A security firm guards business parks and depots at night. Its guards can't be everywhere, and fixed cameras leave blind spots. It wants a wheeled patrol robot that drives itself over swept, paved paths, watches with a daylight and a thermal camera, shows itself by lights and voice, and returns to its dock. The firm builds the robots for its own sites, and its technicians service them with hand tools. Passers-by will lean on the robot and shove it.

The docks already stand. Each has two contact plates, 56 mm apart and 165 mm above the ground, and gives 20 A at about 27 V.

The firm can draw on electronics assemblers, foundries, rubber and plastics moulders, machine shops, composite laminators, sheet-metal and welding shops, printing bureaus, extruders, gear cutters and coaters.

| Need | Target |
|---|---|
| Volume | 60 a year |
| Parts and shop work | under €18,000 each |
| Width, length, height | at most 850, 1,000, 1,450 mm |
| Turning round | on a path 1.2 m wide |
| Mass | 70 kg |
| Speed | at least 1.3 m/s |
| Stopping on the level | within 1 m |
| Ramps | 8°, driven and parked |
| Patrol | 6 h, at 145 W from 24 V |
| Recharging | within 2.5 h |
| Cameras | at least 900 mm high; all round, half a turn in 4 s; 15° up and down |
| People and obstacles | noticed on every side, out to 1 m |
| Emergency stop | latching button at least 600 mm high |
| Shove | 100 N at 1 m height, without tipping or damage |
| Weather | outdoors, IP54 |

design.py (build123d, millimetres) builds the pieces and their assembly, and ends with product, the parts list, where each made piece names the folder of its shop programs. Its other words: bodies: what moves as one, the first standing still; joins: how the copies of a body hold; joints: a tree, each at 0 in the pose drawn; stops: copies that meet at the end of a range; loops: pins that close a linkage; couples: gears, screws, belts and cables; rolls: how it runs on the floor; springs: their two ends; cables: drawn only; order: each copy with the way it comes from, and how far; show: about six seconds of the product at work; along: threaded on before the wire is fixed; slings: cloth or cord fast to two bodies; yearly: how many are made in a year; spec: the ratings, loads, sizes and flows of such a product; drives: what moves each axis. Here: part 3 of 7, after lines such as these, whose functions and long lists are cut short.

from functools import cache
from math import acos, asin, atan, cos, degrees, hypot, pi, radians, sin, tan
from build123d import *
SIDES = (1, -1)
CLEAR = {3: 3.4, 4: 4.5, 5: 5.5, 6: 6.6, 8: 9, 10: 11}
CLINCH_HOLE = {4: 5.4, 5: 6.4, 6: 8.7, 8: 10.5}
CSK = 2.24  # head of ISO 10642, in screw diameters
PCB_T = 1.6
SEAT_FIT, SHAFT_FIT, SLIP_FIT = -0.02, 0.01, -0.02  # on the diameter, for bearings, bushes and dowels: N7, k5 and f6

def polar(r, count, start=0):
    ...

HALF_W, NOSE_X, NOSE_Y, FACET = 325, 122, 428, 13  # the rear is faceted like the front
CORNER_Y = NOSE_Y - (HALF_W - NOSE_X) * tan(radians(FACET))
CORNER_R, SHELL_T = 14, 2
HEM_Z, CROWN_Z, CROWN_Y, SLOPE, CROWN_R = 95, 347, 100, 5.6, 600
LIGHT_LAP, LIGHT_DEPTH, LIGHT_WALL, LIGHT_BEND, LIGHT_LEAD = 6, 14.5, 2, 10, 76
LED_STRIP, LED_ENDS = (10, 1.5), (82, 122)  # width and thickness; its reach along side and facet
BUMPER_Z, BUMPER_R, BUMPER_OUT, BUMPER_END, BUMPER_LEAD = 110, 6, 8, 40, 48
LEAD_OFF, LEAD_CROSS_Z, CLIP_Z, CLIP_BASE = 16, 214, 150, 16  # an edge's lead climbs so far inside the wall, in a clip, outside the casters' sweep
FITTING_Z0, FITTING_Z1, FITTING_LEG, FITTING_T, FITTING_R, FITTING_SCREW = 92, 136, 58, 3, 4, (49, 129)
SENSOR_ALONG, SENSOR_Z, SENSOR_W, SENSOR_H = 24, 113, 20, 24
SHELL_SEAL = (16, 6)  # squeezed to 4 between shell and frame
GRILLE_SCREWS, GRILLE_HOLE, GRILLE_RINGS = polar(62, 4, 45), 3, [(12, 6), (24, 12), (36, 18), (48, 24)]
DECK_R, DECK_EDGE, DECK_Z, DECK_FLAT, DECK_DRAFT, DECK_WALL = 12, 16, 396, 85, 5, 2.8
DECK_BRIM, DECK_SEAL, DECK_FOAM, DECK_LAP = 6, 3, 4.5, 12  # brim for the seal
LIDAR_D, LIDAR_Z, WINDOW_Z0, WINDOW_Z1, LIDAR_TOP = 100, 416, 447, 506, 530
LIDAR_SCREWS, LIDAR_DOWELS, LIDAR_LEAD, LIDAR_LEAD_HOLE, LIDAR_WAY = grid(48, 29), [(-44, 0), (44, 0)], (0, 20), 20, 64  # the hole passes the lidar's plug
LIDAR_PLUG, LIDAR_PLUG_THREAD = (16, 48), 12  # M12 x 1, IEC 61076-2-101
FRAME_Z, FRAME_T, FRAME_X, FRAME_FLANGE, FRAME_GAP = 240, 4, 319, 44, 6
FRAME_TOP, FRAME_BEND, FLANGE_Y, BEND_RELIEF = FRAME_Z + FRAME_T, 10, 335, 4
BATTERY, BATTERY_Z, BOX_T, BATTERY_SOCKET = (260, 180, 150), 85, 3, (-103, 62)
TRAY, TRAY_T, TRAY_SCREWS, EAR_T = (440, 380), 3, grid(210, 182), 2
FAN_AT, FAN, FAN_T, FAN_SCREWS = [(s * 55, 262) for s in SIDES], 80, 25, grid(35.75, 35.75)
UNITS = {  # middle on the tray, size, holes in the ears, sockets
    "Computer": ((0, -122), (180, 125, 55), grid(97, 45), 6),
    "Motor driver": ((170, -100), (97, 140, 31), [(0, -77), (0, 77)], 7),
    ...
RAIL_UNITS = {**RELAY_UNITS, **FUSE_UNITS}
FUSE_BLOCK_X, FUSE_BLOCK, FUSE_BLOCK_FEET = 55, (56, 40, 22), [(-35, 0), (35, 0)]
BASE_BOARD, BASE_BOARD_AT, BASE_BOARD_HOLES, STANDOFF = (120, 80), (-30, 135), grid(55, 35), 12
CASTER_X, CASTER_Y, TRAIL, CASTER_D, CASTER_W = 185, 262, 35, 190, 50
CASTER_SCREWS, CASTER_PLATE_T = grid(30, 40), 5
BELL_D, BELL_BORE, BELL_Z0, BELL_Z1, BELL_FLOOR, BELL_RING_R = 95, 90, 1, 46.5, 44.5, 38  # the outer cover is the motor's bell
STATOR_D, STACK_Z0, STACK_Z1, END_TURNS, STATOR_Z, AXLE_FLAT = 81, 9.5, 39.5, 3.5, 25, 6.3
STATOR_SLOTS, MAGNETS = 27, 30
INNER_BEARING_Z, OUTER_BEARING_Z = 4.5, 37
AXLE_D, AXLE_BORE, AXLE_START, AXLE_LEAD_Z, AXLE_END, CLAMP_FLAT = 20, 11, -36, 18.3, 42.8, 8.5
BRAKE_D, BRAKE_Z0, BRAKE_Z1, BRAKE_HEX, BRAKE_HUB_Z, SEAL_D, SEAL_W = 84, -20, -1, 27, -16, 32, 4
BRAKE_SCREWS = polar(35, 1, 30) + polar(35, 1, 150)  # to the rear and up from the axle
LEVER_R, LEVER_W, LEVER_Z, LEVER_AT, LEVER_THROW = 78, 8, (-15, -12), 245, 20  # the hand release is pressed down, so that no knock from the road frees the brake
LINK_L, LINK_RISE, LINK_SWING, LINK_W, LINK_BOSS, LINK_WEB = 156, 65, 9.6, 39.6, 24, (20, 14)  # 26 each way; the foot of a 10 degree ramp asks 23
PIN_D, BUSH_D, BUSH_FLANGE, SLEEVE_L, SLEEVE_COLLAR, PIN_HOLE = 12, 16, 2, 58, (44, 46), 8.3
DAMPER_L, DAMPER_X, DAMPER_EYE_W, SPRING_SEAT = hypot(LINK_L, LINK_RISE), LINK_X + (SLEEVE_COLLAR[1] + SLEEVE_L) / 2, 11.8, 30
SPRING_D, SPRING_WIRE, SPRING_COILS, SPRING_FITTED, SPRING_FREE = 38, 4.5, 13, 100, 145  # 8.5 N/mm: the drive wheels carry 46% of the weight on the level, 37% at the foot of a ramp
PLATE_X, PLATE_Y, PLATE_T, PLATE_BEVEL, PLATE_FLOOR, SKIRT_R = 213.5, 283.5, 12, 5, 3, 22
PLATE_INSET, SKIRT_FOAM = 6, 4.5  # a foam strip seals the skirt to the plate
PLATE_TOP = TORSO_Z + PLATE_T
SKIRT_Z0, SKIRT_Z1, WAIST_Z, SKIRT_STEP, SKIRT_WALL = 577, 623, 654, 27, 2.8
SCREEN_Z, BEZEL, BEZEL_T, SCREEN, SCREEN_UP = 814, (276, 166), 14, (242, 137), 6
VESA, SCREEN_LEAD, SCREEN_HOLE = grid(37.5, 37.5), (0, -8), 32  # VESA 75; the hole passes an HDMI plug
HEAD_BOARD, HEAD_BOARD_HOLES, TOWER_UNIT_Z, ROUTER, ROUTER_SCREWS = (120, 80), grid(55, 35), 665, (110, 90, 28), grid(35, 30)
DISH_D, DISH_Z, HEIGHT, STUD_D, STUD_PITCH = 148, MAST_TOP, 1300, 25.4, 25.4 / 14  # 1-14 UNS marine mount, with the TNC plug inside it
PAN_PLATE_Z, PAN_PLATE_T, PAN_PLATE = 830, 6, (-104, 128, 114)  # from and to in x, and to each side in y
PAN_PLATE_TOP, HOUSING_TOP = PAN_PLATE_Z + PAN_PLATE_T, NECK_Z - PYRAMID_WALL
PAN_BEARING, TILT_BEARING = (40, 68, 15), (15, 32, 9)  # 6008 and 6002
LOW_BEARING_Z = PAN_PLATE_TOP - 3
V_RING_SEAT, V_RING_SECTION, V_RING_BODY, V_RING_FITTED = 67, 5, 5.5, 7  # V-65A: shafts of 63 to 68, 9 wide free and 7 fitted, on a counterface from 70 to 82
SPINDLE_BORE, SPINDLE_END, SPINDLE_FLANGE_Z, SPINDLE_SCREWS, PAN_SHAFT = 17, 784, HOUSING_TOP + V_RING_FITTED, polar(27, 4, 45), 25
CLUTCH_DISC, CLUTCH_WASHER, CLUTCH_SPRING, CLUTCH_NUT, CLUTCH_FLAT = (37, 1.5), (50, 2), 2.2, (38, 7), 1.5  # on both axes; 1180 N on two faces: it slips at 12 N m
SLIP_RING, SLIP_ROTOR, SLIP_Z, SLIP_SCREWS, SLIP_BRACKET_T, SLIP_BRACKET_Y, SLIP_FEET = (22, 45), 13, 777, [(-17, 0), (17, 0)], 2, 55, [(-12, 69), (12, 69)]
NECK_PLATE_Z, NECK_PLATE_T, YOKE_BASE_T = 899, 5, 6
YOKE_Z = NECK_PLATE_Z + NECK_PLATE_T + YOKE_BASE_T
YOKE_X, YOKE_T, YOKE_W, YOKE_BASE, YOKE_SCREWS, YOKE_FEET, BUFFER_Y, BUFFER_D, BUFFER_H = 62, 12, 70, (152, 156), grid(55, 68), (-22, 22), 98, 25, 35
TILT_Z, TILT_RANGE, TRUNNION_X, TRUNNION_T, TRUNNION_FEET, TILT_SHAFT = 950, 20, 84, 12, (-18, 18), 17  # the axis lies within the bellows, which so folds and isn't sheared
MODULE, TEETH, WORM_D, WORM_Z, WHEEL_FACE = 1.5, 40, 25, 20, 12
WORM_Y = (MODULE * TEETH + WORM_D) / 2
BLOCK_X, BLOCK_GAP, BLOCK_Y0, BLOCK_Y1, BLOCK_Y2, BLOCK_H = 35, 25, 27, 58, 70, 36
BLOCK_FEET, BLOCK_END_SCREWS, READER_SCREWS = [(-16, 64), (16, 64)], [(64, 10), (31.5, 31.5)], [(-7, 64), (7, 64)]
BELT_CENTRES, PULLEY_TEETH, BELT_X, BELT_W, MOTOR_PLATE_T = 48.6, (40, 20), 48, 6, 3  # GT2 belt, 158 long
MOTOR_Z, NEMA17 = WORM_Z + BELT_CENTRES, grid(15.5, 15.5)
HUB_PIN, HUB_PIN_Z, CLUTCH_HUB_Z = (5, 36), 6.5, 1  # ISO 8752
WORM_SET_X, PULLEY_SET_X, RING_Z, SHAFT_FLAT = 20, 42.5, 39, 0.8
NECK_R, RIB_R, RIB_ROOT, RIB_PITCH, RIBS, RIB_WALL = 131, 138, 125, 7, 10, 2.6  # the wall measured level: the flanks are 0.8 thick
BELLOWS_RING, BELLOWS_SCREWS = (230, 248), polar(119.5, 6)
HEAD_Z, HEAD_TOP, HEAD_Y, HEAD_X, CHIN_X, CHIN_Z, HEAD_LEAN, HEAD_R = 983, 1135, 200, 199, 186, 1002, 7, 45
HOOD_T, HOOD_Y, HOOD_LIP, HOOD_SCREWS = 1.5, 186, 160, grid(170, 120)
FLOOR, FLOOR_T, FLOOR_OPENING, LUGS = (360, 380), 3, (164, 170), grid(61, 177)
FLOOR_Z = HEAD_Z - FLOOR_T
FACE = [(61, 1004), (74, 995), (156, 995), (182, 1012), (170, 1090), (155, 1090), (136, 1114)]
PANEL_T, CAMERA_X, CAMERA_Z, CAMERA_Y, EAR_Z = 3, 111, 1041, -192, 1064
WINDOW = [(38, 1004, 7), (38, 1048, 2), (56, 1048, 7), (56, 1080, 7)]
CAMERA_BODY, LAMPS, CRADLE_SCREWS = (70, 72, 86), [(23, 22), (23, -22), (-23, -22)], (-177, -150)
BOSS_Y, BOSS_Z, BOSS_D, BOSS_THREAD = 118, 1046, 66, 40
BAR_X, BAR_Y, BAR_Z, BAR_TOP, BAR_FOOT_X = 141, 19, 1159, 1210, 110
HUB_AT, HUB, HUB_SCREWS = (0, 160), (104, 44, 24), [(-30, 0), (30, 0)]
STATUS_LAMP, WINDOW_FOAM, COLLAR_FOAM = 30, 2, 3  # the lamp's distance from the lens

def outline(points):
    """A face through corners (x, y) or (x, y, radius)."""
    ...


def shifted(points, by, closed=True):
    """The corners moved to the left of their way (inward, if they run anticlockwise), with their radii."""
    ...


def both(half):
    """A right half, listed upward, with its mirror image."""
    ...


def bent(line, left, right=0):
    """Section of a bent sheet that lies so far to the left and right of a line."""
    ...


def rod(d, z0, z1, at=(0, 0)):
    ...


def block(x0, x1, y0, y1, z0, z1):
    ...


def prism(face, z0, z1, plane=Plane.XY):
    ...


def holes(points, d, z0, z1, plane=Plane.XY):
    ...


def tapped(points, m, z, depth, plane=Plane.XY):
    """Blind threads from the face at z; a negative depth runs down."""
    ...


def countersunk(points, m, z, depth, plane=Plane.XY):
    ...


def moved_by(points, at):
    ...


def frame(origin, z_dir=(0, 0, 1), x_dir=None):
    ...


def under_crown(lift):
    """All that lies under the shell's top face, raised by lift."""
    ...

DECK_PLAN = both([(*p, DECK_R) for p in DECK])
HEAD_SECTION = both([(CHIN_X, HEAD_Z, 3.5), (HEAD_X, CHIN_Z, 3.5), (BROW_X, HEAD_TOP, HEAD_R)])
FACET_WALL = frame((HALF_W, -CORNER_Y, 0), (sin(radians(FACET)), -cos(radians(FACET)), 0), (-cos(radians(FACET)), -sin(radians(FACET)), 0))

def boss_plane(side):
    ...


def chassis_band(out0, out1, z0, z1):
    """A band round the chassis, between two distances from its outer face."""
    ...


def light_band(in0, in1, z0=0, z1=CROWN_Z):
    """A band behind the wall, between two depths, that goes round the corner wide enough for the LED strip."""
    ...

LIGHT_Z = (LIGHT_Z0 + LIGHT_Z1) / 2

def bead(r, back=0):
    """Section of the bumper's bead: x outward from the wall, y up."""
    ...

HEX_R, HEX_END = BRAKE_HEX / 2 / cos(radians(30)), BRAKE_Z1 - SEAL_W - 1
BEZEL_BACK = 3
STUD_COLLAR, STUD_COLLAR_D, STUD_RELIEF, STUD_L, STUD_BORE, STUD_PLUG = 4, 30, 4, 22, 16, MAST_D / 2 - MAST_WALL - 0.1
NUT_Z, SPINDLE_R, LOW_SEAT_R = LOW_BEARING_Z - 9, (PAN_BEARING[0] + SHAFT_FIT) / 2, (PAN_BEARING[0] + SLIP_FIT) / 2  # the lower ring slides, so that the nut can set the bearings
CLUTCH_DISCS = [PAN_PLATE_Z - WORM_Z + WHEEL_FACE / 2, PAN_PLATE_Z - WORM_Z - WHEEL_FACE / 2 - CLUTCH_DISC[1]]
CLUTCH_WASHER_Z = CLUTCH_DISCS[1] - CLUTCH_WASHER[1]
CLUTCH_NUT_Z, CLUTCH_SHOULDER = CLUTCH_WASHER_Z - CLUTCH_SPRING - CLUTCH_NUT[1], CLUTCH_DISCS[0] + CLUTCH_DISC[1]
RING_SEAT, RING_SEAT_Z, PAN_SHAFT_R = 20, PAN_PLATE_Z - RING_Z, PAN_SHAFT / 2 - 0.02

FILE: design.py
SPINDLE_SECTION = [(r, z - HOUSING_TOP) for r, z in [
    (SPINDLE_BORE / 2, SPINDLE_END), (RING_SEAT / 2 - 0.5, SPINDLE_END), (RING_SEAT / 2, SPINDLE_END + 0.5), (RING_SEAT / 2, RING_SEAT_Z), (PAN_SHAFT_R - 1, RING_SEAT_Z), (PAN_SHAFT_R, RING_SEAT_Z + 1),
    (PAN_SHAFT_R, CLUTCH_SHOULDER), (CLUTCH_DISC[0] / 2, CLUTCH_SHOULDER), (CLUTCH_DISC[0] / 2, NUT_Z - 2),
    (19, NUT_Z - 2), (LOW_SEAT_R, NUT_Z - 1), (LOW_SEAT_R, LOW_BEARING_Z), (18.8, LOW_BEARING_Z), (18.8, LOW_BEARING_Z + 4), (LOW_SEAT_R, LOW_BEARING_Z + 4),
    (LOW_SEAT_R, HOUSING_TOP - PAN_BEARING[2] - 1), (SPINDLE_R, HOUSING_TOP - PAN_BEARING[2]), (SPINDLE_R, HOUSING_TOP), (23.5, HOUSING_TOP), (23.5, HOUSING_TOP + 1),
    (V_RING_SEAT / 2, HOUSING_TOP + 1), (V_RING_SEAT / 2, SPINDLE_FLANGE_Z), (41, SPINDLE_FLANGE_Z), (41, NECK_PLATE_Z), (15, NECK_PLATE_Z), (15, NECK_PLATE_Z + 3), (14.5, NECK_PLATE_Z + 3.5), (SPINDLE_BORE / 2, NECK_PLATE_Z + 3.5)]]
SPINDLE_FLAT = (RING_SEAT_Z - 1 - HOUSING_TOP, CLUTCH_DISCS[1] + 0.7 - HOUSING_TOP)


@cache
def make_pan_spindle():  # M40 x 1.5 for a KM8 locknut, M25 x 1.5 for the clutch's KM5
    with BuildPart() as spindle:
        with BuildSketch(Plane.XZ):
            add(outline(SPINDLE_SECTION))
        revolve(axis=Axis.Z)
        tapped(SPINDLE_SCREWS, 5, NECK_PLATE_Z - HOUSING_TOP, -8.5)
        add(block(-15, 15, PAN_SHAFT / 2 - CLUTCH_FLAT, 15, *SPINDLE_FLAT), mode=Mode.SUBTRACT)  # keys the clutch's washer
    return spindle.part


CLUTCH_FACE = WORM_Z - WHEEL_FACE / 2 - CLUTCH_DISC[1]
CLUTCH_HUB_SECTION = [(TILT_SHAFT / 2, RING_Z), (PAN_SHAFT_R - 1, RING_Z), (PAN_SHAFT_R, RING_Z - 1), (PAN_SHAFT_R, CLUTCH_FACE), (CLUTCH_DISC[0] / 2, CLUTCH_FACE), (CLUTCH_DISC[0] / 2, CLUTCH_HUB_Z),
                      (TILT_SHAFT / 2 + 0.5, CLUTCH_HUB_Z), (TILT_SHAFT / 2, CLUTCH_HUB_Z + 0.5)]
CLUTCH_HUB_FLAT, CLUTCH_HUB_THREAD = sorted(PAN_PLATE_Z - HOUSING_TOP - z for z in SPINDLE_FLAT), PAN_PLATE_Z - CLUTCH_WASHER_Z


@cache
def make_clutch_hub():  # pinned on the tilt shaft, with M25 x 1.5 for a KM5: under a lean on the head the wheel slips, and a buffer takes the load
    with BuildPart() as hub:
        with BuildSketch(Plane.XZ):
            add(outline(CLUTCH_HUB_SECTION))
        revolve(axis=Axis.Z)
        add(block(-15, 15, CLUTCH_FLAT - PAN_SHAFT / 2, -15, *CLUTCH_HUB_FLAT), mode=Mode.SUBTRACT)  # keys the clutch's washer
        holes([(0, HUB_PIN_Z)], HUB_PIN[0], -CLUTCH_DISC[0], CLUTCH_DISC[0], Plane.XZ)
    return hub.part


@cache
def make_clutch_washer():
    with BuildPart() as washer:
        with BuildSketch():
            Circle(CLUTCH_WASHER[0] / 2)
        extrude(amount=CLUTCH_WASHER[1])
        add(rod(PAN_SHAFT + 0.2, 0, CLUTCH_WASHER[1]) - block(-15, 15, PAN_SHAFT / 2 - CLUTCH_FLAT + 0.1, 15, 0, CLUTCH_WASHER[1]), mode=Mode.SUBTRACT)
    return washer.part


WORM_SEATS, WORM_SHAFT_D = [d + SEAT_FIT / 2 for d in (19, 22)], 8 + SLIP_FIT  # 698 and 608: small bearings take half the fit, and the shaft slides in with retaining compound
BLOCK_OUTLINE = both([(BLOCK_GAP, BLOCK_Y1, 5.5), (BLOCK_GAP, BLOCK_Y0), (BLOCK_X, BLOCK_Y0), (BLOCK_X, BLOCK_Y2)])


@cache
def make_worm_block():
    with BuildPart() as holder:
        with BuildSketch():
            add(outline(BLOCK_OUTLINE))
        extrude(amount=BLOCK_H)
        holes([(WORM_Y, WORM_Z)], 16, -BLOCK_X, BLOCK_X, Plane.YZ)
        holes([(WORM_Y, WORM_Z)], WORM_SEATS[0], -BLOCK_X, 6 - BLOCK_X, Plane.YZ)
        holes([(WORM_Y, WORM_Z)], WORM_SEATS[1], BLOCK_X - 7, BLOCK_X, Plane.YZ)
        add([Solid.make_cone(d / 2 + 0.4, d / 2, 0.4, Plane((-s * BLOCK_X, WORM_Y, WORM_Z), z_dir=(s, 0, 0))) for s, d in zip(SIDES, WORM_SEATS)], mode=Mode.SUBTRACT)
        tapped(BLOCK_END_SCREWS[:1], 4, BLOCK_X, -9, Plane.YZ)
        holes(BLOCK_END_SCREWS[1:], 4, BLOCK_GAP, BLOCK_X, Plane.YZ)
        tapped(BLOCK_FEET, 5, 0, 12)
        tapped(READER_SCREWS, 3, BLOCK_H, -8)
    return holder.part


WORM_SHAFT = (-0.5 - BLOCK_X, BELT_X + BELT_W + 2)


def shaft_section(d, z0, z1):
    return [(0, z0), (d / 2 - 0.5, z0), (d / 2, z0 + 0.5), (d / 2, z1 - 0.5), (d / 2 - 0.5, z1), (0, z1)]


@cache
def make_worm_shaft():
    with BuildPart() as shaft:
        with BuildSketch(Plane.XZ):
            add(outline(shaft_section(WORM_SHAFT_D, *WORM_SHAFT)))
        revolve(axis=Axis.Z)
        add([block(4 - SHAFT_FLAT, 5, -5, 5, z - 3.5, z + 3.5) for z in (WORM_SET_X, PULLEY_SET_X)], mode=Mode.SUBTRACT)
    return shaft.part


@cache
def make_motor_plate():
    with BuildPart() as plate:
        with BuildSketch():
            add(outline([(BLOCK_Y0 - 1, 2, 3), (BLOCK_Y2, 2, 3), (BLOCK_Y2, MOTOR_Z + 24, 3), (WORM_Y - 22, MOTOR_Z + 24, 3), (WORM_Y - 22, MOTOR_Z - 24, 3), (BLOCK_Y0 - 1, BLOCK_H, 3)]))
            with Locations((WORM_Y, MOTOR_Z)):  # NEMA 17, slotted to tension the belt
                SlotOverall(25.4, 22.4, rotation=90, mode=Mode.SUBTRACT)
                with Locations(*NEMA17):
                    SlotOverall(6.4, CLEAR[3], rotation=90, mode=Mode.SUBTRACT)
        extrude(amount=MOTOR_PLATE_T)
        holes([(WORM_Y, WORM_Z)], 18, 0, MOTOR_PLATE_T)
        holes(BLOCK_END_SCREWS, CLEAR[4], 0, MOTOR_PLATE_T)
    return plate.part


@cache
def make_neck_plate():
    with BuildPart() as plate:
        with BuildSketch():
            Circle(NECK_R)
            Circle(15.15, mode=Mode.SUBTRACT)
        extrude(amount=NECK_PLATE_T)
        countersunk(SPINDLE_SCREWS, 5, NECK_PLATE_T, -NECK_PLATE_T)
        holes(YOKE_SCREWS, 5, 0, NECK_PLATE_T)
        holes(BUFFERS, 6, 0, NECK_PLATE_T)
    return plate.part


CHEEK_SCREWS = [(s * (YOKE_X + YOKE_T / 2), y) for s in SIDES for y in YOKE_FEET]
BUFFERS = [(0, s * BUFFER_Y) for s in SIDES]


@cache
def make_yoke_base():
    with BuildPart() as base:
        with BuildSketch():
            RectangleRounded(*YOKE_BASE, 10)
            Circle(20, mode=Mode.SUBTRACT)
        extrude(amount=YOKE_BASE_T)
        countersunk(CHEEK_SCREWS, 5, 0, YOKE_BASE_T)
        holes(YOKE_SCREWS, CLEAR[5], 0, YOKE_BASE_T)
    return base.part


YOKE_H, TRUNNION_H = TILT_Z - YOKE_Z, FLOOR_Z - TILT_Z
TILT_SEAT, TILT_SHAFT_D, TRUNNION_BORE = TILT_BEARING[1] + SEAT_FIT, TILT_BEARING[0] + SLIP_FIT, TILT_BEARING[0]
TILT_SLEEVE_L, TILT_SLEEVE_BORE = TRUNNION_X - YOKE_X - YOKE_T - 0.1, TILT_BEARING[0] + 0.2


@cache
def make_yoke_cheek():
    r = YOKE_W / 2
    with BuildPart() as cheek:
        with BuildSketch():
            add(outline(both([(r, -YOKE_H), (r, BLOCK_Y2 + 4, 10)])))
            with Locations((0, 39)):
                RectangleRounded(44, 26, 10, mode=Mode.SUBTRACT)
        extrude(amount=YOKE_T)
        holes([(0, 0)], TILT_BEARING[1] - 4, 0, YOKE_T)
        holes([(0, 0)], TILT_SEAT, YOKE_T - TILT_BEARING[2], YOKE_T)
        holes(BLOCK_FEET, 6, 0, YOKE_T)  # play to set the mesh
        tapped([(x, YOKE_T / 2) for x in YOKE_FEET], 5, YOKE_H, -12, Plane.XZ)
    return cheek.part


TILT_SHAFT_X = TRUNNION_X + TRUNNION_T
TILT_FLATS, HUB_PIN_X = [s * (TRUNNION_T / 2 - TILT_SHAFT_X) for s in SIDES], YOKE_X - HUB_PIN_Z
TILT_HALF = [(TILT_SHAFT / 2 - 0.01, YOKE_X + YOKE_T - TILT_BEARING[2] - 0.3), (TILT_SHAFT / 2 - 0.31, YOKE_X + YOKE_T - TILT_BEARING[2]), (TILT_SHAFT_D / 2, YOKE_X + YOKE_T - TILT_BEARING[2]),
             (TILT_SHAFT_D / 2, TILT_SHAFT_X - 0.5), (TILT_SHAFT_D / 2 - 0.5, TILT_SHAFT_X), (0, TILT_SHAFT_X)]


@cache
def make_tilt_shaft():  # its shoulders stop the two bearings
    r = TILT_BEARING[0] / 2
    with BuildPart() as shaft:
        with BuildSketch(Plane.XZ):
            add(outline([(x, -z) for x, z in TILT_HALF[::-1]] + TILT_HALF))
        revolve(axis=Axis.Z)
        add([block(r - SHAFT_FLAT, r + 1, -r, r, z - 4, z + 4) for z in TILT_FLATS], mode=Mode.SUBTRACT)
        holes([(0, HUB_PIN_X)], HUB_PIN[0], -TILT_SHAFT, TILT_SHAFT, Plane.YZ)
    return shaft.part


@cache
def make_tilt_sleeve():
    with BuildPart() as sleeve:
        add(rod(20, 0, TILT_SLEEVE_L))
        holes([(0, 0)], TILT_SLEEVE_BORE, 0, TILT_SLEEVE_L)
    return sleeve.part


TRUNNION_TOP = 18


@cache
def make_trunnion_block():
    with BuildPart() as trunnion:
        with BuildSketch():
            add(outline(both([(28, -TRUNNION_H), (28, 18 - TRUNNION_H, 10), (16, TRUNNION_TOP, 8)])))
        extrude(amount=TRUNNION_T)
        holes([(0, 0)], TRUNNION_BORE, 0, TRUNNION_T)
        holes([(0, TRUNNION_T / 2)], 6, -TRUNNION_TOP, 0, Plane.XZ)
        tapped([(x, TRUNNION_T / 2) for x in TRUNNION_FEET], 5, TRUNNION_H, -12, Plane.XZ)
    return trunnion.part


# ======================================================================== neck and head

BELLOWS_LIP, RIB_ROUND = 2, 0.5


def bellows_line(out):
    """The ribs from the bottom up, so far outside the inner face: one under the band, the rest over it."""
    low, first = NECK_PLATE_Z - RIB_PITCH - 1, NECK_PLATE_Z + NECK_PLATE_T + 1
    starts = [low] + [first + k * RIB_PITCH for k in range(RIBS)]
    line = [p for z in starts for p in (((RIB_ROOT if z > first else NECK_R) + out, z), (RIB_R - RIB_WALL + out, z + RIB_PITCH / 2))]
    line = line[:2] + [(NECK_R + out, low + RIB_PITCH)] + line[2:] + [(RIB_ROOT + out, starts[-1] + RIB_PITCH)]
    return [(r, z - FLOOR_Z, RIB_ROUND * (0 < k < len(line) - 1)) for k, (r, z) in enumerate(line)]


@cache
def make_bellows():
    lip = [(RIB_ROOT + RIB_WALL, 0), (BELLOWS_RING[0] / 2, 0), (BELLOWS_RING[0] / 2, -BELLOWS_LIP), (RIB_ROOT, -BELLOWS_LIP)]
    with BuildPart() as bellows:
        with BuildSketch(Plane.XZ):
            add(outline(bellows_line(RIB_WALL) + lip + bellows_line(0)[::-1]))
        revolve(axis=Axis.Z)
        holes(BELLOWS_SCREWS, CLEAR[4], -BELLOWS_LIP, 0)
    return bellows.part


RING_T = 3


@cache
def make_bellows_ring():
    with BuildPart() as ring:
        with BuildSketch():
            Circle(BELLOWS_RING[1] / 2)
            Circle(BELLOWS_RING[0] / 2, mode=Mode.SUBTRACT)
        extrude(amount=RING_T)
        holes(BELLOWS_SCREWS, CLEAR[4], 0, RING_T)
    return ring.part


TRUNNION_SCREWS = [(s * (TRUNNION_X + TRUNNION_T / 2), y) for s in SIDES for y in TRUNNION_FEET]
CRADLE_FEET = [(s * CAMERA_X, y) for s in SIDES for y in CRADLE_SCREWS]


@cache
def make_head_floor():
    with BuildPart() as floor:
        with BuildSketch():
            RectangleRounded(*FLOOR, 6)
            RectangleRounded(*FLOOR_OPENING, 6, mode=Mode.SUBTRACT)
        extrude(amount=FLOOR_T)
        holes(HOOD_SCREWS + LUGS + CRADLE_FEET + moved_by(HUB_SCREWS, HUB_AT), CLEAR[4], 0, FLOOR_T)
        holes(TRUNNION_SCREWS, CLEAR[5], 0, FLOOR_T)
        holes(BELLOWS_SCREWS, CLINCH_HOLE[4], 0, FLOOR_T)
    return floor.part


BAR_SCREWS = [(s * BAR_FOOT_X, BAR_Y) for s in SIDES]
BAR_LEAD = (BAR_FOOT_X, BAR_Y + 35)


@cache
def make_head_hood():
    with BuildPart() as hood:
        with BuildSketch(Plane.XZ):
            add(bent([(HOOD_LIP, HEAD_Z), *HEAD_SECTION, (-HOOD_LIP, HEAD_Z)], HOOD_T))
        extrude(amount=HOOD_Y - 0.2, both=True)
        holes(HOOD_SCREWS, CLINCH_HOLE[4], HEAD_Z, HEAD_Z + HOOD_T)
        holes(BAR_SCREWS, CLEAR[6], HEAD_TOP - HOOD_T, HEAD_TOP)
        holes([BAR_LEAD], 8, HEAD_TOP - HOOD_T, HEAD_TOP)
        for side in SIDES:
            holes([(0, 0)], BOSS_THREAD + 0.5, -3, 1, boss_plane(side))
    return hood.part


@cache
def head_end():
    """The plain end of the head, at the front."""
    with BuildPart() as end:
        with BuildSketch(Plane.XZ.offset(HOOD_Y)):
            add(outline(HEAD_SECTION))
        extrude(amount=HEAD_Y - HOOD_Y)
        fillet(end.faces().sort_by(Axis.Y)[0].edges(), 3)
        above = block(-HEAD_X, HEAD_X, -HEAD_Y, 0, CHIN_Z - 3, HEAD_TOP)
        add(prism(outline(shifted(HEAD_SECTION, HOOD_T + 0.4)), HOOD_Y - 8, HOOD_Y, Plane.XZ) & above)  # lip in the hood
        add(prism(outline(shifted(HEAD_SECTION, HOOD_T + 3)), HOOD_Y - 8, HEAD_Y - 6, Plane.XZ) & above, mode=Mode.SUBTRACT)
        lugs = [p for p in LUGS if p[1] < 0]
        add([block(x - 7, x + 7, -HOOD_Y, y + 7, HEAD_Z, HEAD_Z + 13) for x, y in lugs])
        holes(lugs, 5, HEAD_Z, HEAD_Z + 10)
    return end.part


MIC_Z = HEAD_Z + 6
CRADLE_FRONT, CRADLE_BACK, EAR_Y, CRADLE_WALL = HEAD_Y - PANEL_T - 0.7 * WINDOW_FOAM, 143, 176, 2.5


@cache
def make_face_frame():
    with BuildPart() as face:
        add(head_end())
        add(prism(outline(shifted(both(FACE), -0.3)), HEAD_Y - PANEL_T, HEAD_Y, Plane.XZ), mode=Mode.SUBTRACT)
        add(prism(outline(shifted(both(FACE), 4)), HEAD_Y - 6, HEAD_Y, Plane.XZ), mode=Mode.SUBTRACT)
        add([Pos(s * CAMERA_X, 0) * prism(outline(shifted(both(WINDOW), -CRADLE_WALL - 0.4)), HEAD_Y - 6, HEAD_Y - PANEL_T, Plane.XZ) for s in SIDES], mode=Mode.SUBTRACT)
        add(prism(outline(both([(53, HEAD_Z - 1), (42, HEAD_Z + 12)])), HOOD_Y + 4, HEAD_Y, Plane.XZ), mode=Mode.SUBTRACT)  # scoop of the microphone
        holes([(0, MIC_Z)], 6.2, HOOD_Y, HEAD_Y, Plane.XZ)
    return face.part


@cache
def make_rear_cap():
    with BuildPart() as cap:
        add(head_end())
        add(prism(outline(shifted(HEAD_SECTION, 18)), HEAD_Y - 6, HEAD_Y - 3, Plane.XZ), mode=Mode.SUBTRACT)
    return cap.part


@cache
def make_face_panel():
    with BuildPart() as panel:
        with BuildSketch():
            add(outline(both(FACE)))
            with Locations(*[(s * CAMERA_X, 0) for s in SIDES]):
                add(outline(both(WINDOW)), mode=Mode.SUBTRACT)
        extrude(amount=PANEL_T)
    return panel.part


@cache
def make_camera_cradle():
    x, z0, z1 = WINDOW[0][0], WINDOW[0][1], WINDOW[-1][1]
    well = both([(x, z0, 7), (x, z1, 7)])
    with BuildPart() as cradle:
        add(prism(outline(shifted(both(WINDOW), -CRADLE_WALL)), EAR_Y - 19, CRADLE_FRONT, Plane.XZ))
        add(prism(outline(shifted(well, -CRADLE_WALL)), CRADLE_BACK, EAR_Y, Plane.XZ))
        add([block(-25, 25, y - 6, y + 6, HEAD_Z, z0 - 1) for y in CRADLE_SCREWS])
        add(prism(outline(both(WINDOW)), EAR_Y - 16, HEAD_Y, Plane.XZ), mode=Mode.SUBTRACT)
        add(prism(outline(well), CRADLE_BACK + CRADLE_WALL, EAR_Y, Plane.XZ), mode=Mode.SUBTRACT)
        with BuildSketch(Plane.XZ), Locations((0, CAMERA_Z)):
            RectangleRounded(CAMERA_BODY[0] + 1, CAMERA_BODY[1] + 1, 7.5)  # collar round the camera
        extrude(amount=EAR_Y, mode=Mode.SUBTRACT)
        holes([(-EAR_Y, EAR_Z)], CLEAR[5], -70, 70, Plane.YZ)
        holes([(0, y) for y in CRADLE_SCREWS], 5, HEAD_Z, HEAD_Z + 10)
    return cradle.part


@cache
def make_window_gasket():  # between the cradle's rim and the face panel
    with BuildPart() as gasket:
        with BuildSketch():
            add(outline(shifted(both(WINDOW), -CRADLE_WALL)))
            add(outline(both(WINDOW)), mode=Mode.SUBTRACT)
        extrude(amount=WINDOW_FOAM)
    return gasket.part


@cache
def make_collar_gasket():  # on the cradle's back, tight round the weatherproof camera
    with BuildPart() as gasket:
        with BuildSketch():
            RectangleRounded(CAMERA_BODY[0] + 11, CAMERA_BODY[1] + 9, 9)
            RectangleRounded(CAMERA_BODY[0] - 2, CAMERA_BODY[1] - 2, 6, mode=Mode.SUBTRACT)
        extrude(amount=COLLAR_FOAM)
    return gasket.part


# ======================================================================== circuit boards

def bare_board(size, mounts):
    with BuildSketch() as board:
        RectangleRounded(*size, 2)
        with Locations(*mounts):
            Circle(1.6, mode=Mode.SUBTRACT)
    return board.sketch


@cache
def make_base_board():
    with BuildPart() as board:
        extrude(bare_board(BASE_BOARD, BASE_BOARD_HOLES), PCB_T)
    return board.part


@cache
def make_pan_tilt_board():
    with BuildPart() as board:
        extrude(bare_board(HEAD_BOARD, HEAD_BOARD_HOLES), PCB_T)
    return board.part


# ======================================================================== standard parts

def hexagon(af, z0, z1):
    return prism(outline(polar(af / 2 / cos(radians(30)), 6)), z0, z1)


@cache
def screw(standard, m, length):
    """ISO 4762 cap, ISO 7380 button, ISO 10642 countersunk or ISO 4026 set screw."""
    r, tip = m / 2, min(0.12 * m, 0.6)
    if standard == "ISO4762":
        head, key = {3: (5.5, 2.5), 4: (7, 3), 5: (8.5, 4), 6: (10, 5), 8: (13, 6), 10: (16, 8)}[m]
        top = [(r, 0), (head / 2, 0), (head / 2, 0.9 * m), (head / 2 - 0.1 * m, m), (0, m)]
    elif standard == "ISO7380":
        head, key = {3: (5.7, 2), 4: (7.6, 2.5), 5: (9.5, 3), 6: (10.5, 4), 8: (14, 5)}[m]
        top = [(r, 0), (head / 2, 0), (head / 2, 0.08 * m), (0.42 * head, 0.3 * m), (0.22 * head + 0.1, 0.55 * m), (0, 0.55 * m)]
    elif standard == "ISO10642":
        key, top = {3: 2, 4: 2.5, 5: 3, 10: 6}[m], [(r, r - CSK * r), (CSK * r, 0), (0, 0)]
    else:
        key, top = r, [(r, 0), (0, 0)]
    with BuildPart() as part:
        with BuildSketch(Plane.XZ):
            add(outline([(0, -length), (r - tip, -length), (r, tip - length), *top]))
        revolve(axis=Axis.Z)
        add(hexagon(key, top[-1][1] - 0.42 * m, top[-1][1]), mode=Mode.SUBTRACT)
    return part.part


@cache
def hex_bolt(m, af, head, length):  # ISO 4017
    with BuildPart() as part:
        add([hexagon(af, 0, head), rod(m, -length, 0)])
        chamfer(part.faces().sort_by(Axis.Z)[0].edges(), 0.6)
    return part.part


@cache
def turned(*points):
    """A plain round part from its half section."""
    with BuildPart() as part:
        with BuildSketch(Plane.XZ):
            add(outline(list(points)))
        revolve(axis=Axis.Z)
    return part.part


def ring(bore, outside, z0, z1):
    return turned((bore / 2, z0), (outside / 2, z0), (outside / 2, z1), (bore / 2, z1))


@cache
def nut(m, af, height, collar=0):
    with BuildPart() as part:
        add(hexagon(af, 0, height))
        if collar:
            add(rod(af - 1, height, height + collar))
        holes([(0, 0)], m, 0, height + collar)
    return part.part

def clinch_nut(m):
    body, height = {4: (7.9, 2), 5: (8.7, 2), 6: (11, 4), 8: (12.7, 5.5)}[m]
    return turned((m / 2, -0.9), (CLINCH_HOLE[m] / 2, -0.9), (CLINCH_HOLE[m] / 2, 0), (body / 2, 0), (body / 2, height), (m / 2, height))


@cache
def grommet(d, hole, wall, lean):
    """For a tube or post that leans through a wall; its bore is 2% under size."""
    r = hole / 2
    with BuildPart() as part:
        add(turned((0, -wall - 1.5), (r + 1.5, -wall - 1.5), (r + 1.5, -wall), (r, -wall), (r, 0), (r + 1.5, 0), (r + 1.5, 1), (0, 1)))
        add(Pos(0, 0, -wall / 2) * Rot(-lean, 0, 0) * rod(round(0.98 * d, 1), -20, 20), mode=Mode.SUBTRACT)
    return part.part


def make_hub_pin():  # ISO 8752, as driven in; its slit isn't drawn
    r, end = HUB_PIN[0] / 2, HUB_PIN[1] / 2
    return turned((r - 1, -end), (r - 0.3, -end), (r, 1 - end), (r, end - 1), (r - 0.3, end), (r - 1, end))


BEARINGS = {"6804": (20, 32, 7), "6901": (12, 24, 6), "608": (8, 22, 7), "698": (8, 19, 6), "6008": PAN_BEARING, "6002": TILT_BEARING}


def inner_ring(name):
    d, outside, width = BEARINGS[name]
    land = d / 2 + 0.16 * (outside - d)
    return turned((d / 2, 0, 0.3), (land, 0), (land, width), (d / 2, width, 0.3))


def outer_ring(name):
    d, outside, width = BEARINGS[name]
    land = d / 2 + 0.16 * (outside - d) + 0.2
    return turned((land, 0), (outside / 2, 0, 0.3), (outside / 2, width, 0.3), (land, width))


def stud():  # self-clinching, M4 x 12
    return turned((0, 0), (2, 0), (2, 11.5), (1.55, 12), (0, 12))


@cache
def flanged_screw(length):  # ISO 7380-2, M4
    with BuildPart() as part:
        add([screw("ISO7380", 4, length), rod(9.4, 0, 0.8)])
        add(hexagon(2.5, 0.52, 2.2), mode=Mode.SUBTRACT)
    return part.part


@cache
def make_lidar_screw():  # 1/4-20 UNC
    with BuildPart() as part:
        add([rod(9.5, 0, 6.3), rod(6.35, -34.9, 0)])
        add(hexagon(4.76, 3, 6.3), mode=Mode.SUBTRACT)
    return part.part


# ======================================================================== bought units, modelled from the outside

CASTER_PLATE_Z, CASTER_CROWN_Z = FRAME_Z - CASTER_PLATE_T, 200


@cache
def make_caster_plate():
    with BuildPart() as plate:
        with BuildSketch(Plane.XY.offset(CASTER_PLATE_Z)):
            RectangleRounded(80, 100, 8)
        extrude(amount=CASTER_PLATE_T)
        add([rod(66, CASTER_PLATE_Z - 14, CASTER_PLATE_Z), rod(20, CASTER_CROWN_Z, CASTER_PLATE_Z), rod(30, CASTER_CROWN_Z - 4, CASTER_CROWN_Z - 0.1)])
        add(rod(20, CASTER_CROWN_Z - 1, CASTER_CROWN_Z))
        holes(CASTER_SCREWS, CLEAR[8], CASTER_PLATE_Z, FRAME_Z)
    return plate.part


@cache
def make_caster_fork():
    axle, inside = CASTER_D / 2, CASTER_W / 2 + 3
    leg = outline([(-34, CASTER_CROWN_Z + 8), (-34, CASTER_CROWN_Z - 25, 20), (TRAIL - 12, axle - 14, 10), (TRAIL + 16, axle - 14, 10), (TRAIL + 3, CASTER_CROWN_Z + 8)])
    with BuildPart() as fork:
        add([rod(70, CASTER_CROWN_Z, CASTER_PLATE_Z - 14), block(-inside - 4, inside + 4, -34, TRAIL + 3, CASTER_CROWN_Z, CASTER_CROWN_Z + 8)])
        add([prism(leg, s * inside, s * (inside + 4), Plane.YZ) for s in SIDES])
        add(Plane.YZ.location * rod(12, -inside - 4, inside + 4, (TRAIL, axle)))
        add([Plane.YZ.location * rod(20, s * (CASTER_W / 2 + 0.2), s * (inside + 9), (TRAIL, axle)) for s in SIDES])
        holes([(0, 0)], 20.1, CASTER_CROWN_Z, CASTER_PLATE_Z)
    return fork.part


def make_caster_wheel():
    r, w = CASTER_D / 2, CASTER_W / 2
    half = [(6.05, w), (16, w), (18, w - 5), (40, w - 5), (42, w - 3), (52, w - 3), (54, w - 6), (r - 31, w - 6), (r - 29, w - 2), (r - 26, w)]
    return turned(*[(x, -z) for x, z in half], (r, -w, w - 1), (r, w, w - 1), *half[::-1])


@cache
def make_wheel_stator():
    r = STATOR_D / 2
    with BuildPart() as stator:
        with BuildSketch(Plane.XY.offset(STACK_Z0)):
            Circle(r)
            Circle(25, mode=Mode.SUBTRACT)
            with PolarLocations(r, STATOR_SLOTS):
                Rectangle(7, 2.5, mode=Mode.SUBTRACT)
        extrude(amount=STACK_Z1 - STACK_Z0)
        add(ring(56, 73, STACK_Z0 - END_TURNS, STACK_Z1 + END_TURNS))  # windings, 1.5 clear of each cover
        add([rod(52, STATOR_Z, STATOR_Z + 5), rod(22, STATOR_Z, OUTER_BEARING_Z - 0.8), rod(15.6, STATOR_Z, OUTER_BEARING_Z)])
        add(rod(15, STATOR_Z, OUTER_BEARING_Z - 1) - block(AXLE_FLAT + 0.03, 10, -10, 10, STATOR_Z + 0.7, OUTER_BEARING_Z), mode=Mode.SUBTRACT)
        holes([(0, 0)], 12.1, STATOR_Z, OUTER_BEARING_Z)
    return stator.part


@cache
def make_wheel_rotor():
    with BuildPart() as rotor:
        with BuildSketch(Plane.XY.offset(STACK_Z0)):
            Circle(BELL_BORE / 2 - 0.03)
            Circle(STATOR_D / 2 + 0.6, mode=Mode.SUBTRACT)
            with PolarLocations(STATOR_D / 2, MAGNETS):
                Rectangle(5, 1.5, mode=Mode.SUBTRACT)  # between the magnets
        extrude(amount=STACK_Z1 - STACK_Z0)
    return rotor.part


BRAKE_FEET, DISC_Z0, DISC_Z1, LEVER_RING = [(-z, y) for y, z in BRAKE_SCREWS], -11, -8, (77, 81)


@cache
def make_brake_magnet():  # magnet, armature and counter plate in one shut case, its air gap set by its maker
    hub, seal = HEX_R + 1.5, BRAKE_Z1 - SEAL_W
    with BuildPart() as brake:
        add(turned((AXLE_D / 2 + 0.05, BRAKE_Z0), (BRAKE_D / 2, BRAKE_Z0), (BRAKE_D / 2, BRAKE_Z1, 1), (21, BRAKE_Z1), (21, seal), (hub, seal), (hub, DISC_Z1 + 0.2), (39, DISC_Z1 + 0.2), (39, DISC_Z0 - 0.2),
                   (hub, DISC_Z0 - 0.2), (hub, BRAKE_HUB_Z - 1), (AXLE_D / 2 + 0.05, BRAKE_HUB_Z - 1)))
        holes(BRAKE_FEET, 5, BRAKE_Z0, BRAKE_Z0 + 8.6)
        add(ring(*LEVER_RING, *LEVER_Z), mode=Mode.SUBTRACT)
        with BuildSketch(Plane.XY.offset(LEVER_Z[0])), PolarLocations(BRAKE_D / 2, 3, LEVER_AT, LEVER_THROW, endpoint=True):
            Rectangle(6, LEVER_W + 0.1)
        extrude(amount=LEVER_Z[1] - LEVER_Z[0], mode=Mode.SUBTRACT)
    return brake.part


@cache
def make_brake_lever():  # its ring lifts the armature on ball ramps, and rests in a detent at each end
    with BuildPart() as lever:
        with BuildSketch(Plane.XY.offset(LEVER_Z[0] + 0.05)):
            with PolarLocations(LEVER_R / 2, 1, LEVER_AT):
                SlotOverall(LEVER_R, LEVER_W)
            Circle(LEVER_RING[1] / 2 - 0.05)
            Circle(LEVER_RING[0] / 2 + 0.05, mode=Mode.SUBTRACT)
        extrude(amount=LEVER_Z[1] - LEVER_Z[0] - 0.1)
    return lever.part


@cache
def make_brake_disc():  # it floats on the hub's hexagon
    with BuildPart() as disc:
        add(rod(76, DISC_Z0, DISC_Z1))
        add(hexagon(BRAKE_HEX + 0.1, DISC_Z0, DISC_Z1), mode=Mode.SUBTRACT)
    return disc.part


DAMPER_PISTON = 75
DAMPER_STROKE = [hypot(LINK_L * cos(a), LINK_RISE + LINK_L * sin(a)) - DAMPER_L for a in (radians(s * LINK_SWING) for s in SIDES)]
DAMPER_SWING = [degrees(atan(LINK_RISE / LINK_L) - atan((LINK_RISE + LINK_L * sin(a)) / (LINK_L * cos(a)))) for a in (radians(s * LINK_SWING) for s in SIDES)]
COLLAR_Z, DAMPER_NECK, SPRING_PILOT = SPRING_SEAT + SPRING_FITTED, DAMPER_L - 26, SPRING_D - 2 * SPRING_WIRE - 1


def damper_eye(z):  # its rims are chamfered, so that the spring's collar passes over it
    with BuildPart() as eye:
        Cylinder(9, DAMPER_EYE_W)
        chamfer(eye.edges().filter_by(GeomType.CIRCLE), 1.5)
    return Plane.YZ.location * Pos(0, z) * eye.part


@cache
def make_damper_body():
    low, high = DAMPER_PISTON - DAMPER_STROKE[0], DAMPER_PISTON + 6 - DAMPER_STROKE[1]
    with BuildPart() as body:
        add([rod(22, low - 10, DAMPER_NECK), rod(10, DAMPER_NECK, DAMPER_L - 7), damper_eye(DAMPER_L)])
        holes([(0, 0)], 17.1, low, high)
        holes([(0, 0)], 8.1, low - 10, low)
        holes([(0, DAMPER_L)], PIN_D + 0.05, -10, 10, Plane.YZ)
    return body.part


@cache
def make_damper_rod():
    with BuildPart() as piston:
        add([damper_eye(0), rod(8, 7, DAMPER_PISTON), rod(17, DAMPER_PISTON, DAMPER_PISTON + 6), rod(SPRING_D + 2, SPRING_SEAT - 3, SPRING_SEAT), rod(SPRING_PILOT, SPRING_SEAT, SPRING_SEAT + 4)])
        holes([(0, 0)], PIN_D + 0.05, -10, 10, Plane.YZ)
    return piston.part


@cache
def make_battery():
    with BuildPart() as battery:
        Box(*BATTERY, align=(Align.CENTER, Align.CENTER, Align.MIN))
        fillet(battery.edges(), 4)
        add(rod(18, BATTERY[2], BATTERY[2] + 14, BATTERY_SOCKET))
    return battery.part


def socket_pitch(size, count):
    return min(16, (size[0] - 8) / count)


@cache
def cased_unit(size, feet, sockets):
    """A finned case with a row of sockets on +y. Its feet are holes in ears beside it, or tapped holes underneath."""
    l, w, h = size
    ears = [(x, y) for x, y in feet if abs(x) > l / 2 or abs(y) > w / 2]
    with BuildPart() as case:
        with BuildSketch():
            RectangleRounded(l, w, 3)
        extrude(amount=h)
        with BuildSketch(Plane.XY.offset(h)), GridLocations(9, 0, int(l / 9) - 1, 1):
            Rectangle(4, w - 12)
        extrude(amount=-h / 6, mode=Mode.SUBTRACT)
        with BuildSketch(Plane.XZ.offset(-w / 2)), Locations((0, h / 2 - 1)), GridLocations(socket_pitch(size, sockets), 0, sockets, 1):
            Rectangle(socket_pitch(size, sockets) - 3, 9)
        extrude(amount=3, mode=Mode.SUBTRACT)
        for x, y in ears:
            with BuildSketch(), Locations((x - 7 * (x > l / 2) + 7 * (x < -l / 2), y - 7 * (y > w / 2) + 7 * (y < -w / 2))):
                SlotCenterToCenter(14, 12, rotation=90 * (abs(y) > w / 2))
            extrude(amount=EAR_T)
        holes(feet, CLEAR[4] if ears else 4, 0, 9)
    return case.part


CASES = {**{name: (size, tuple(feet), sockets) for name, (_, size, feet, sockets) in UNITS.items()}, "Router": (ROUTER, tuple(ROUTER_SCREWS), 7), "Head switch": (HUB, tuple(HUB_SCREWS), 8)}
CASES["Fuse block"] = CASES["Torso fuse block"] = (FUSE_BLOCK, tuple(FUSE_BLOCK_FEET), 6)


def unit(name):
    return cased_unit(*CASES[name])


RAIL_SECTION = both([(13.5, 0), (13.5, 6.5), (17.5, 6.5), (17.5, 7.5), (12.5, 7.5), (12.5, 1)])


def top_hat_rail(length, screws):
    with BuildPart() as rail:
        add(prism(outline(RAIL_SECTION), -length / 2, length / 2, Plane.XZ))
        holes(screws, CLEAR[4], 0, 1)
    return rail.part


def rail_terminals(name):
    count = int(RAIL_UNITS[name][1] / 9)
    return [(s * 33, 9 * k - 4.5 * (count - 1)) for s in SIDES for k in range(count)]


@cache
def rail_unit(name):
    _, width, height = RAIL_UNITS[name]
    with BuildPart() as case:
        add(prism(outline(both([(17.5, 7.5), (17.5, 6.5), (15.5, 6.5), (15.5, 3), (42, 3), (42, height - 22), (23, height - 22), (23, height)])), -width / 2, width / 2, Plane.XZ))
        holes(rail_terminals(name), 7.5, height - 28, height)
    return case.part


@cache
def make_fan():
    with BuildPart() as fan:
        with BuildSketch():
            RectangleRounded(FAN, FAN, 4)
            Circle(FAN / 2 - 2, mode=Mode.SUBTRACT)
            Circle(16)
            with PolarLocations(26, 7):
                Rectangle(26, 2)
        extrude(amount=FAN_T)
        holes(FAN_SCREWS, CLEAR[4], 0, FAN_T)
    return fan.part


GUARD_T = 1.6


@cache
def make_fan_guard():
    with BuildPart() as guard:
        with BuildSketch():
            for r in range(39, 8, -7):
                Circle(r)
                Circle(r - GUARD_T, mode=Mode.SUBTRACT)
            for turn in (45, -45):
                Rectangle(2 * hypot(*FAN_SCREWS[0]), GUARD_T, rotation=turn)
            with Locations(*FAN_SCREWS):
                Circle(3.7)
        extrude(amount=GUARD_T)
        holes(FAN_SCREWS, 4.2, 0, GUARD_T)
    return guard.part


@cache
def make_fan_filter():  # the mat behind its louvres isn't drawn
    with BuildPart() as pad:
        with BuildSketch():
            RectangleRounded(FAN + 12, FAN + 12, 6)
        extrude(amount=-8)
        holes(FAN_SCREWS, 6, -6, 0)
        with BuildSketch(), GridLocations(9, 0, 7, 1):
            SlotOverall(56, 6, rotation=90)
        extrude(amount=-8, mode=Mode.SUBTRACT)
    return pad.part


@cache
def make_nose_bumper():
    start, crease = Vector(HALF_W, -CORNER_Y) + FACET_WALL.x_dir * BUMPER_END, Vector(NOSE_X, -NOSE_Y)
    with BuildPart() as bumper:
        add(chassis_band(0, 2, HEM_Z + 1, BUMPER_Z + 12) & block(0, HALF_W - FITTING_LEG - 1, -NOSE_Y - 5, 0, 0, FRAME_Z))
        add(Solid.sweep(frame(start, FACET_WALL.x_dir, FACET_WALL.z_dir) * bead(BUMPER_R), Wire.make_polygon([start, crease, (0, -NOSE_Y)], False), transition=Transition.RIGHT))
        mirror(about=Plane.YZ)
    return bumper.part


@cache
def make_side_bumper():
    with BuildPart() as bumper:
        add(prism(bead(BUMPER_R), BUMPER_END - CORNER_Y, CORNER_Y - BUMPER_END, Plane.XZ))
        add(block(0, 2, FITTING_LEG + 1 - CORNER_Y, CORNER_Y - FITTING_LEG - 1, HEM_Z + 1, BUMPER_Z + 12))
    return bumper.part


@cache
def make_corner_sensor():
    with BuildPart() as sensor:
        with BuildSketch():
            RectangleRounded(SENSOR_W - 1, SENSOR_H + 3, 1.5)
        extrude(amount=12)
        holes([(0, s * 5) for s in SIDES], 6, 11, 12)
    return sensor.part


@cache
def make_deck_seal():
    with BuildPart() as seal:
        add(prism(outline(shifted(DECK_PLAN, 0.5 - DECK_BRIM)), 0, DECK_Z) - prism(outline(shifted(DECK_PLAN, 1)), 0, DECK_Z))
        add(under_crown(DECK_FOAM), mode=Mode.INTERSECT)
        add(under_crown(0), mode=Mode.SUBTRACT)
    return seal.part


@cache
def make_shell_seal():
    with BuildPart() as seal:
        add(chassis_band(-SHELL_T - SHELL_SEAL[1], -SHELL_T, FRAME_TOP - SHELL_SEAL[0], FRAME_TOP))
    return seal.part


@cache
def make_skirt_seal():
    with BuildPart() as seal:
        with BuildSketch(Plane.XY.offset(SKIRT_Z0)):
            for inset, mode in ((PLATE_INSET - SKIRT_FOAM, Mode.ADD), (PLATE_INSET, Mode.SUBTRACT)):
                RectangleRounded(2 * (PLATE_X - inset), 2 * (PLATE_Y - inset), SKIRT_R - inset, mode=mode)
        extrude(amount=PLATE_TOP - SKIRT_Z0)
    return seal.part


@cache
def make_led_strip():
    floor, ends = LIGHT_DEPTH - LIGHT_WALL, prism(outline([(-20, 0), (LED_ENDS[1], 0), (LED_ENDS[1], -CROWN_Z), (-20, -CROWN_Z)]), -20, 0, FACET_WALL)
    with BuildPart() as strip:
        add(light_band(floor - LED_STRIP[1], floor, LIGHT_Z - LED_STRIP[0] / 2, LIGHT_Z + LED_STRIP[0] / 2) & (ends + block(HALF_W - 20, HALF_W, -CORNER_Y, LED_ENDS[0] - CORNER_Y, 0, CROWN_Z)))
    return strip.part


@cache
def make_speaker():
    with BuildPart() as speaker:
        add(turned((0, -42), (30, -42), (30, -24), (54, -3), (67, -3), (67, 0), (50, 0), (14, -18), (0, -14)))
        holes(GRILLE_SCREWS, CLEAR[4], -3, 0)
    return speaker.part


def make_stop_button():
    return turned((0, -42), (10, -42), (10, -16), (11, -16), (11, 0), (15, 0), (15, 9), (9, 9), (9, 15), (20, 15), (20, 27, 8), (0, 27))


def make_reset_button():
    return turned((0, -42), (10, -42), (10, -16), (11, -16), (11, 0), (15, 0), (15, 10, 2), (11.5, 10), (11.5, 9), (0, 9))


@cache
def make_lead_clip():
    reach = LEAD_OFF - SHELL_T
    with BuildPart() as clip:
        Box(CLIP_BASE, CLIP_BASE, 1.5, align=(Align.CENTER, Align.CENTER, Align.MIN))
        add(prism(outline(both([(3.5, 0), (3.5, reach + 3.5, 3)])), -3, 3, Plane.XZ))
        holes([(0, reach)], 4.2, -3, 3, Plane.XZ)
    return clip.part


@cache
def make_key_switch():
    with BuildPart() as switch:
        add(turned((0, -42), (10, -42), (10, -16), (11, -16), (11, 0), (15, 0), (15, 10, 2), (0, 10)))
        add(block(-1, 1, -5, 5, 4, 10), mode=Mode.SUBTRACT)
    return switch.part


LIDAR_BASE_H, WINDOW_TOP, LIDAR_H = WINDOW_Z0 - LIDAR_Z, WINDOW_Z1 - LIDAR_Z, LIDAR_TOP - LIDAR_Z


@cache
def make_lidar_base():
    with BuildPart() as base:
        add([turned((0, 0), (LIDAR_D / 2, 0), (LIDAR_D / 2, LIDAR_BASE_H), (0, LIDAR_BASE_H)), rod(12, 0, WINDOW_TOP), rod(20, 0, LIDAR_BASE_H + 2)])
        holes([(0, 0)], 6.35, 0, 11)
        holes(LIDAR_DOWELS, 4.1, 0, 7)
        holes([LIDAR_LEAD], LIDAR_PLUG_THREAD, 0, 10)
    return base.part


def make_lidar_plug():
    (d, length), r = LIDAR_PLUG, LIDAR_PLUG_THREAD / 2
    return turned((0, -length), (d / 2, -length), (d / 2, 0), (r, 0), (r, 8), (0, 8))


@cache
def make_lidar_rotor():
    with BuildPart() as rotor:
        add(ring(12.1, LIDAR_D - 12, LIDAR_BASE_H + 2, WINDOW_TOP - 0.3))
        add(block(-LIDAR_D, LIDAR_D, -LIDAR_D, -30, LIDAR_BASE_H + 8, WINDOW_TOP - 6), mode=Mode.SUBTRACT)
        holes([(s * 15, (LIDAR_BASE_H + WINDOW_TOP) / 2) for s in SIDES], 26, 24, 40, Plane.XZ)  # emitter and receiver lenses
    return rotor.part


@cache
def make_screen():
    with BuildPart() as screen:
        with Locations((0, SCREEN_UP, BEZEL_BACK)):
            Box(*SCREEN, BEZEL_T - BEZEL_BACK - 0.5, align=(Align.CENTER, Align.CENTER, Align.MIN))
        holes(VESA, 4, BEZEL_BACK, BEZEL_BACK + 8)
    return screen.part


@cache
def make_tab_antenna():
    with BuildPart() as antenna:
        Box(40, 58, 2, align=(Align.CENTER, Align.CENTER, Align.MIN))
    return antenna.part


DISH_RIM = HEIGHT - DISH_Z - 19


TNC_Z = STUD_COLLAR + STUD_L + 6


def make_antenna_base():
    r, collar = DISH_D / 2, STUD_COLLAR_D / 2 + 0.3
    return turned((collar, 0), (28, 0), (48, 28), (r - 4, 30), (r, 34), (r - 2, DISH_RIM - 2), (r - 5, DISH_RIM), (0, DISH_RIM), (0, TNC_Z - 12), (5.5, TNC_Z - 12), (5.5, TNC_Z),
                  (STUD_D / 2, TNC_Z), (STUD_D / 2, STUD_COLLAR), (collar, STUD_COLLAR))


@cache
def make_antenna_dome():
    r, rise = DISH_D / 2 - 5, HEIGHT - DISH_Z - DISH_RIM
    with BuildPart() as dome:
        with BuildSketch(Plane.XZ):
            with BuildLine():
                Polyline((0, DISH_RIM + rise), (0, DISH_RIM), (r, DISH_RIM))
                RadiusArc((r, DISH_RIM), (0, DISH_RIM + rise), -(r * r + rise * rise) / (2 * rise))
            make_face()
        revolve(axis=Axis.Z)
    return dome.part


@cache
def locknut(d, outside, height):  # DIN 981
    with BuildPart() as part:
        add(turned((d / 2, 0), (outside / 2, 0), (outside / 2, height - 3), (d / 2 + 4, height - 0.5), (d / 2 + 4, height), (d / 2, height)))
        with BuildSketch(), PolarLocations(outside / 2, 4):
            Rectangle(5, 6)
        extrude(amount=height, mode=Mode.SUBTRACT)
    return part.part


def make_clutch_spring():  # DIN 2093 C 50, at its free height: the nut presses it 0.65 flatter
    thick, free = 1.25, 2.85
    return turned((PAN_SHAFT / 2 + 0.2, 0), (CLUTCH_WASHER[0] / 2, free - thick), (CLUTCH_WASHER[0] / 2, free), (PAN_SHAFT / 2 + 0.2, thick))


def make_clutch_disc():
    return ring(PAN_SHAFT + 0.2, CLUTCH_DISC[0], 0, CLUTCH_DISC[1])


SLIP_TOP = SPINDLE_END + 10 - SLIP_Z


@cache
def make_slip_ring_stator():
    with BuildPart() as stator:
        with BuildSketch():
            SlotCenterToCenter(2 * SLIP_SCREWS[1][0] - 10, SLIP_RING[0] + 2)
        extrude(amount=-3)
        add(rod(SLIP_RING[0], -SLIP_RING[1], 0))
        holes(SLIP_SCREWS, CLEAR[4], -3, 0)
        holes([(0, 0)], SLIP_ROTOR + 0.1, 5 - SLIP_RING[1], 0)
        holes([(0, 0)], SLIP_ROTOR + 3.1, 5 - SLIP_RING[1], -4.9)
    return stator.part


def make_slip_ring_rotor():
    r, low = SLIP_ROTOR / 2, 5.1 - SLIP_RING[1]
    return turned((0, low), (r + 1.5, low), (r + 1.5, -5), (r, -5), (r, SLIP_TOP - 0.5), (r - 0.5, SLIP_TOP), (0, SLIP_TOP))


def make_slip_ring_bush():
    return ring(SLIP_ROTOR - 0.4, SPINDLE_BORE + 0.4, 0, 9)


WORM_LEAD, WORM_HALF, BACKLASH = pi * MODULE, 14, 0.3
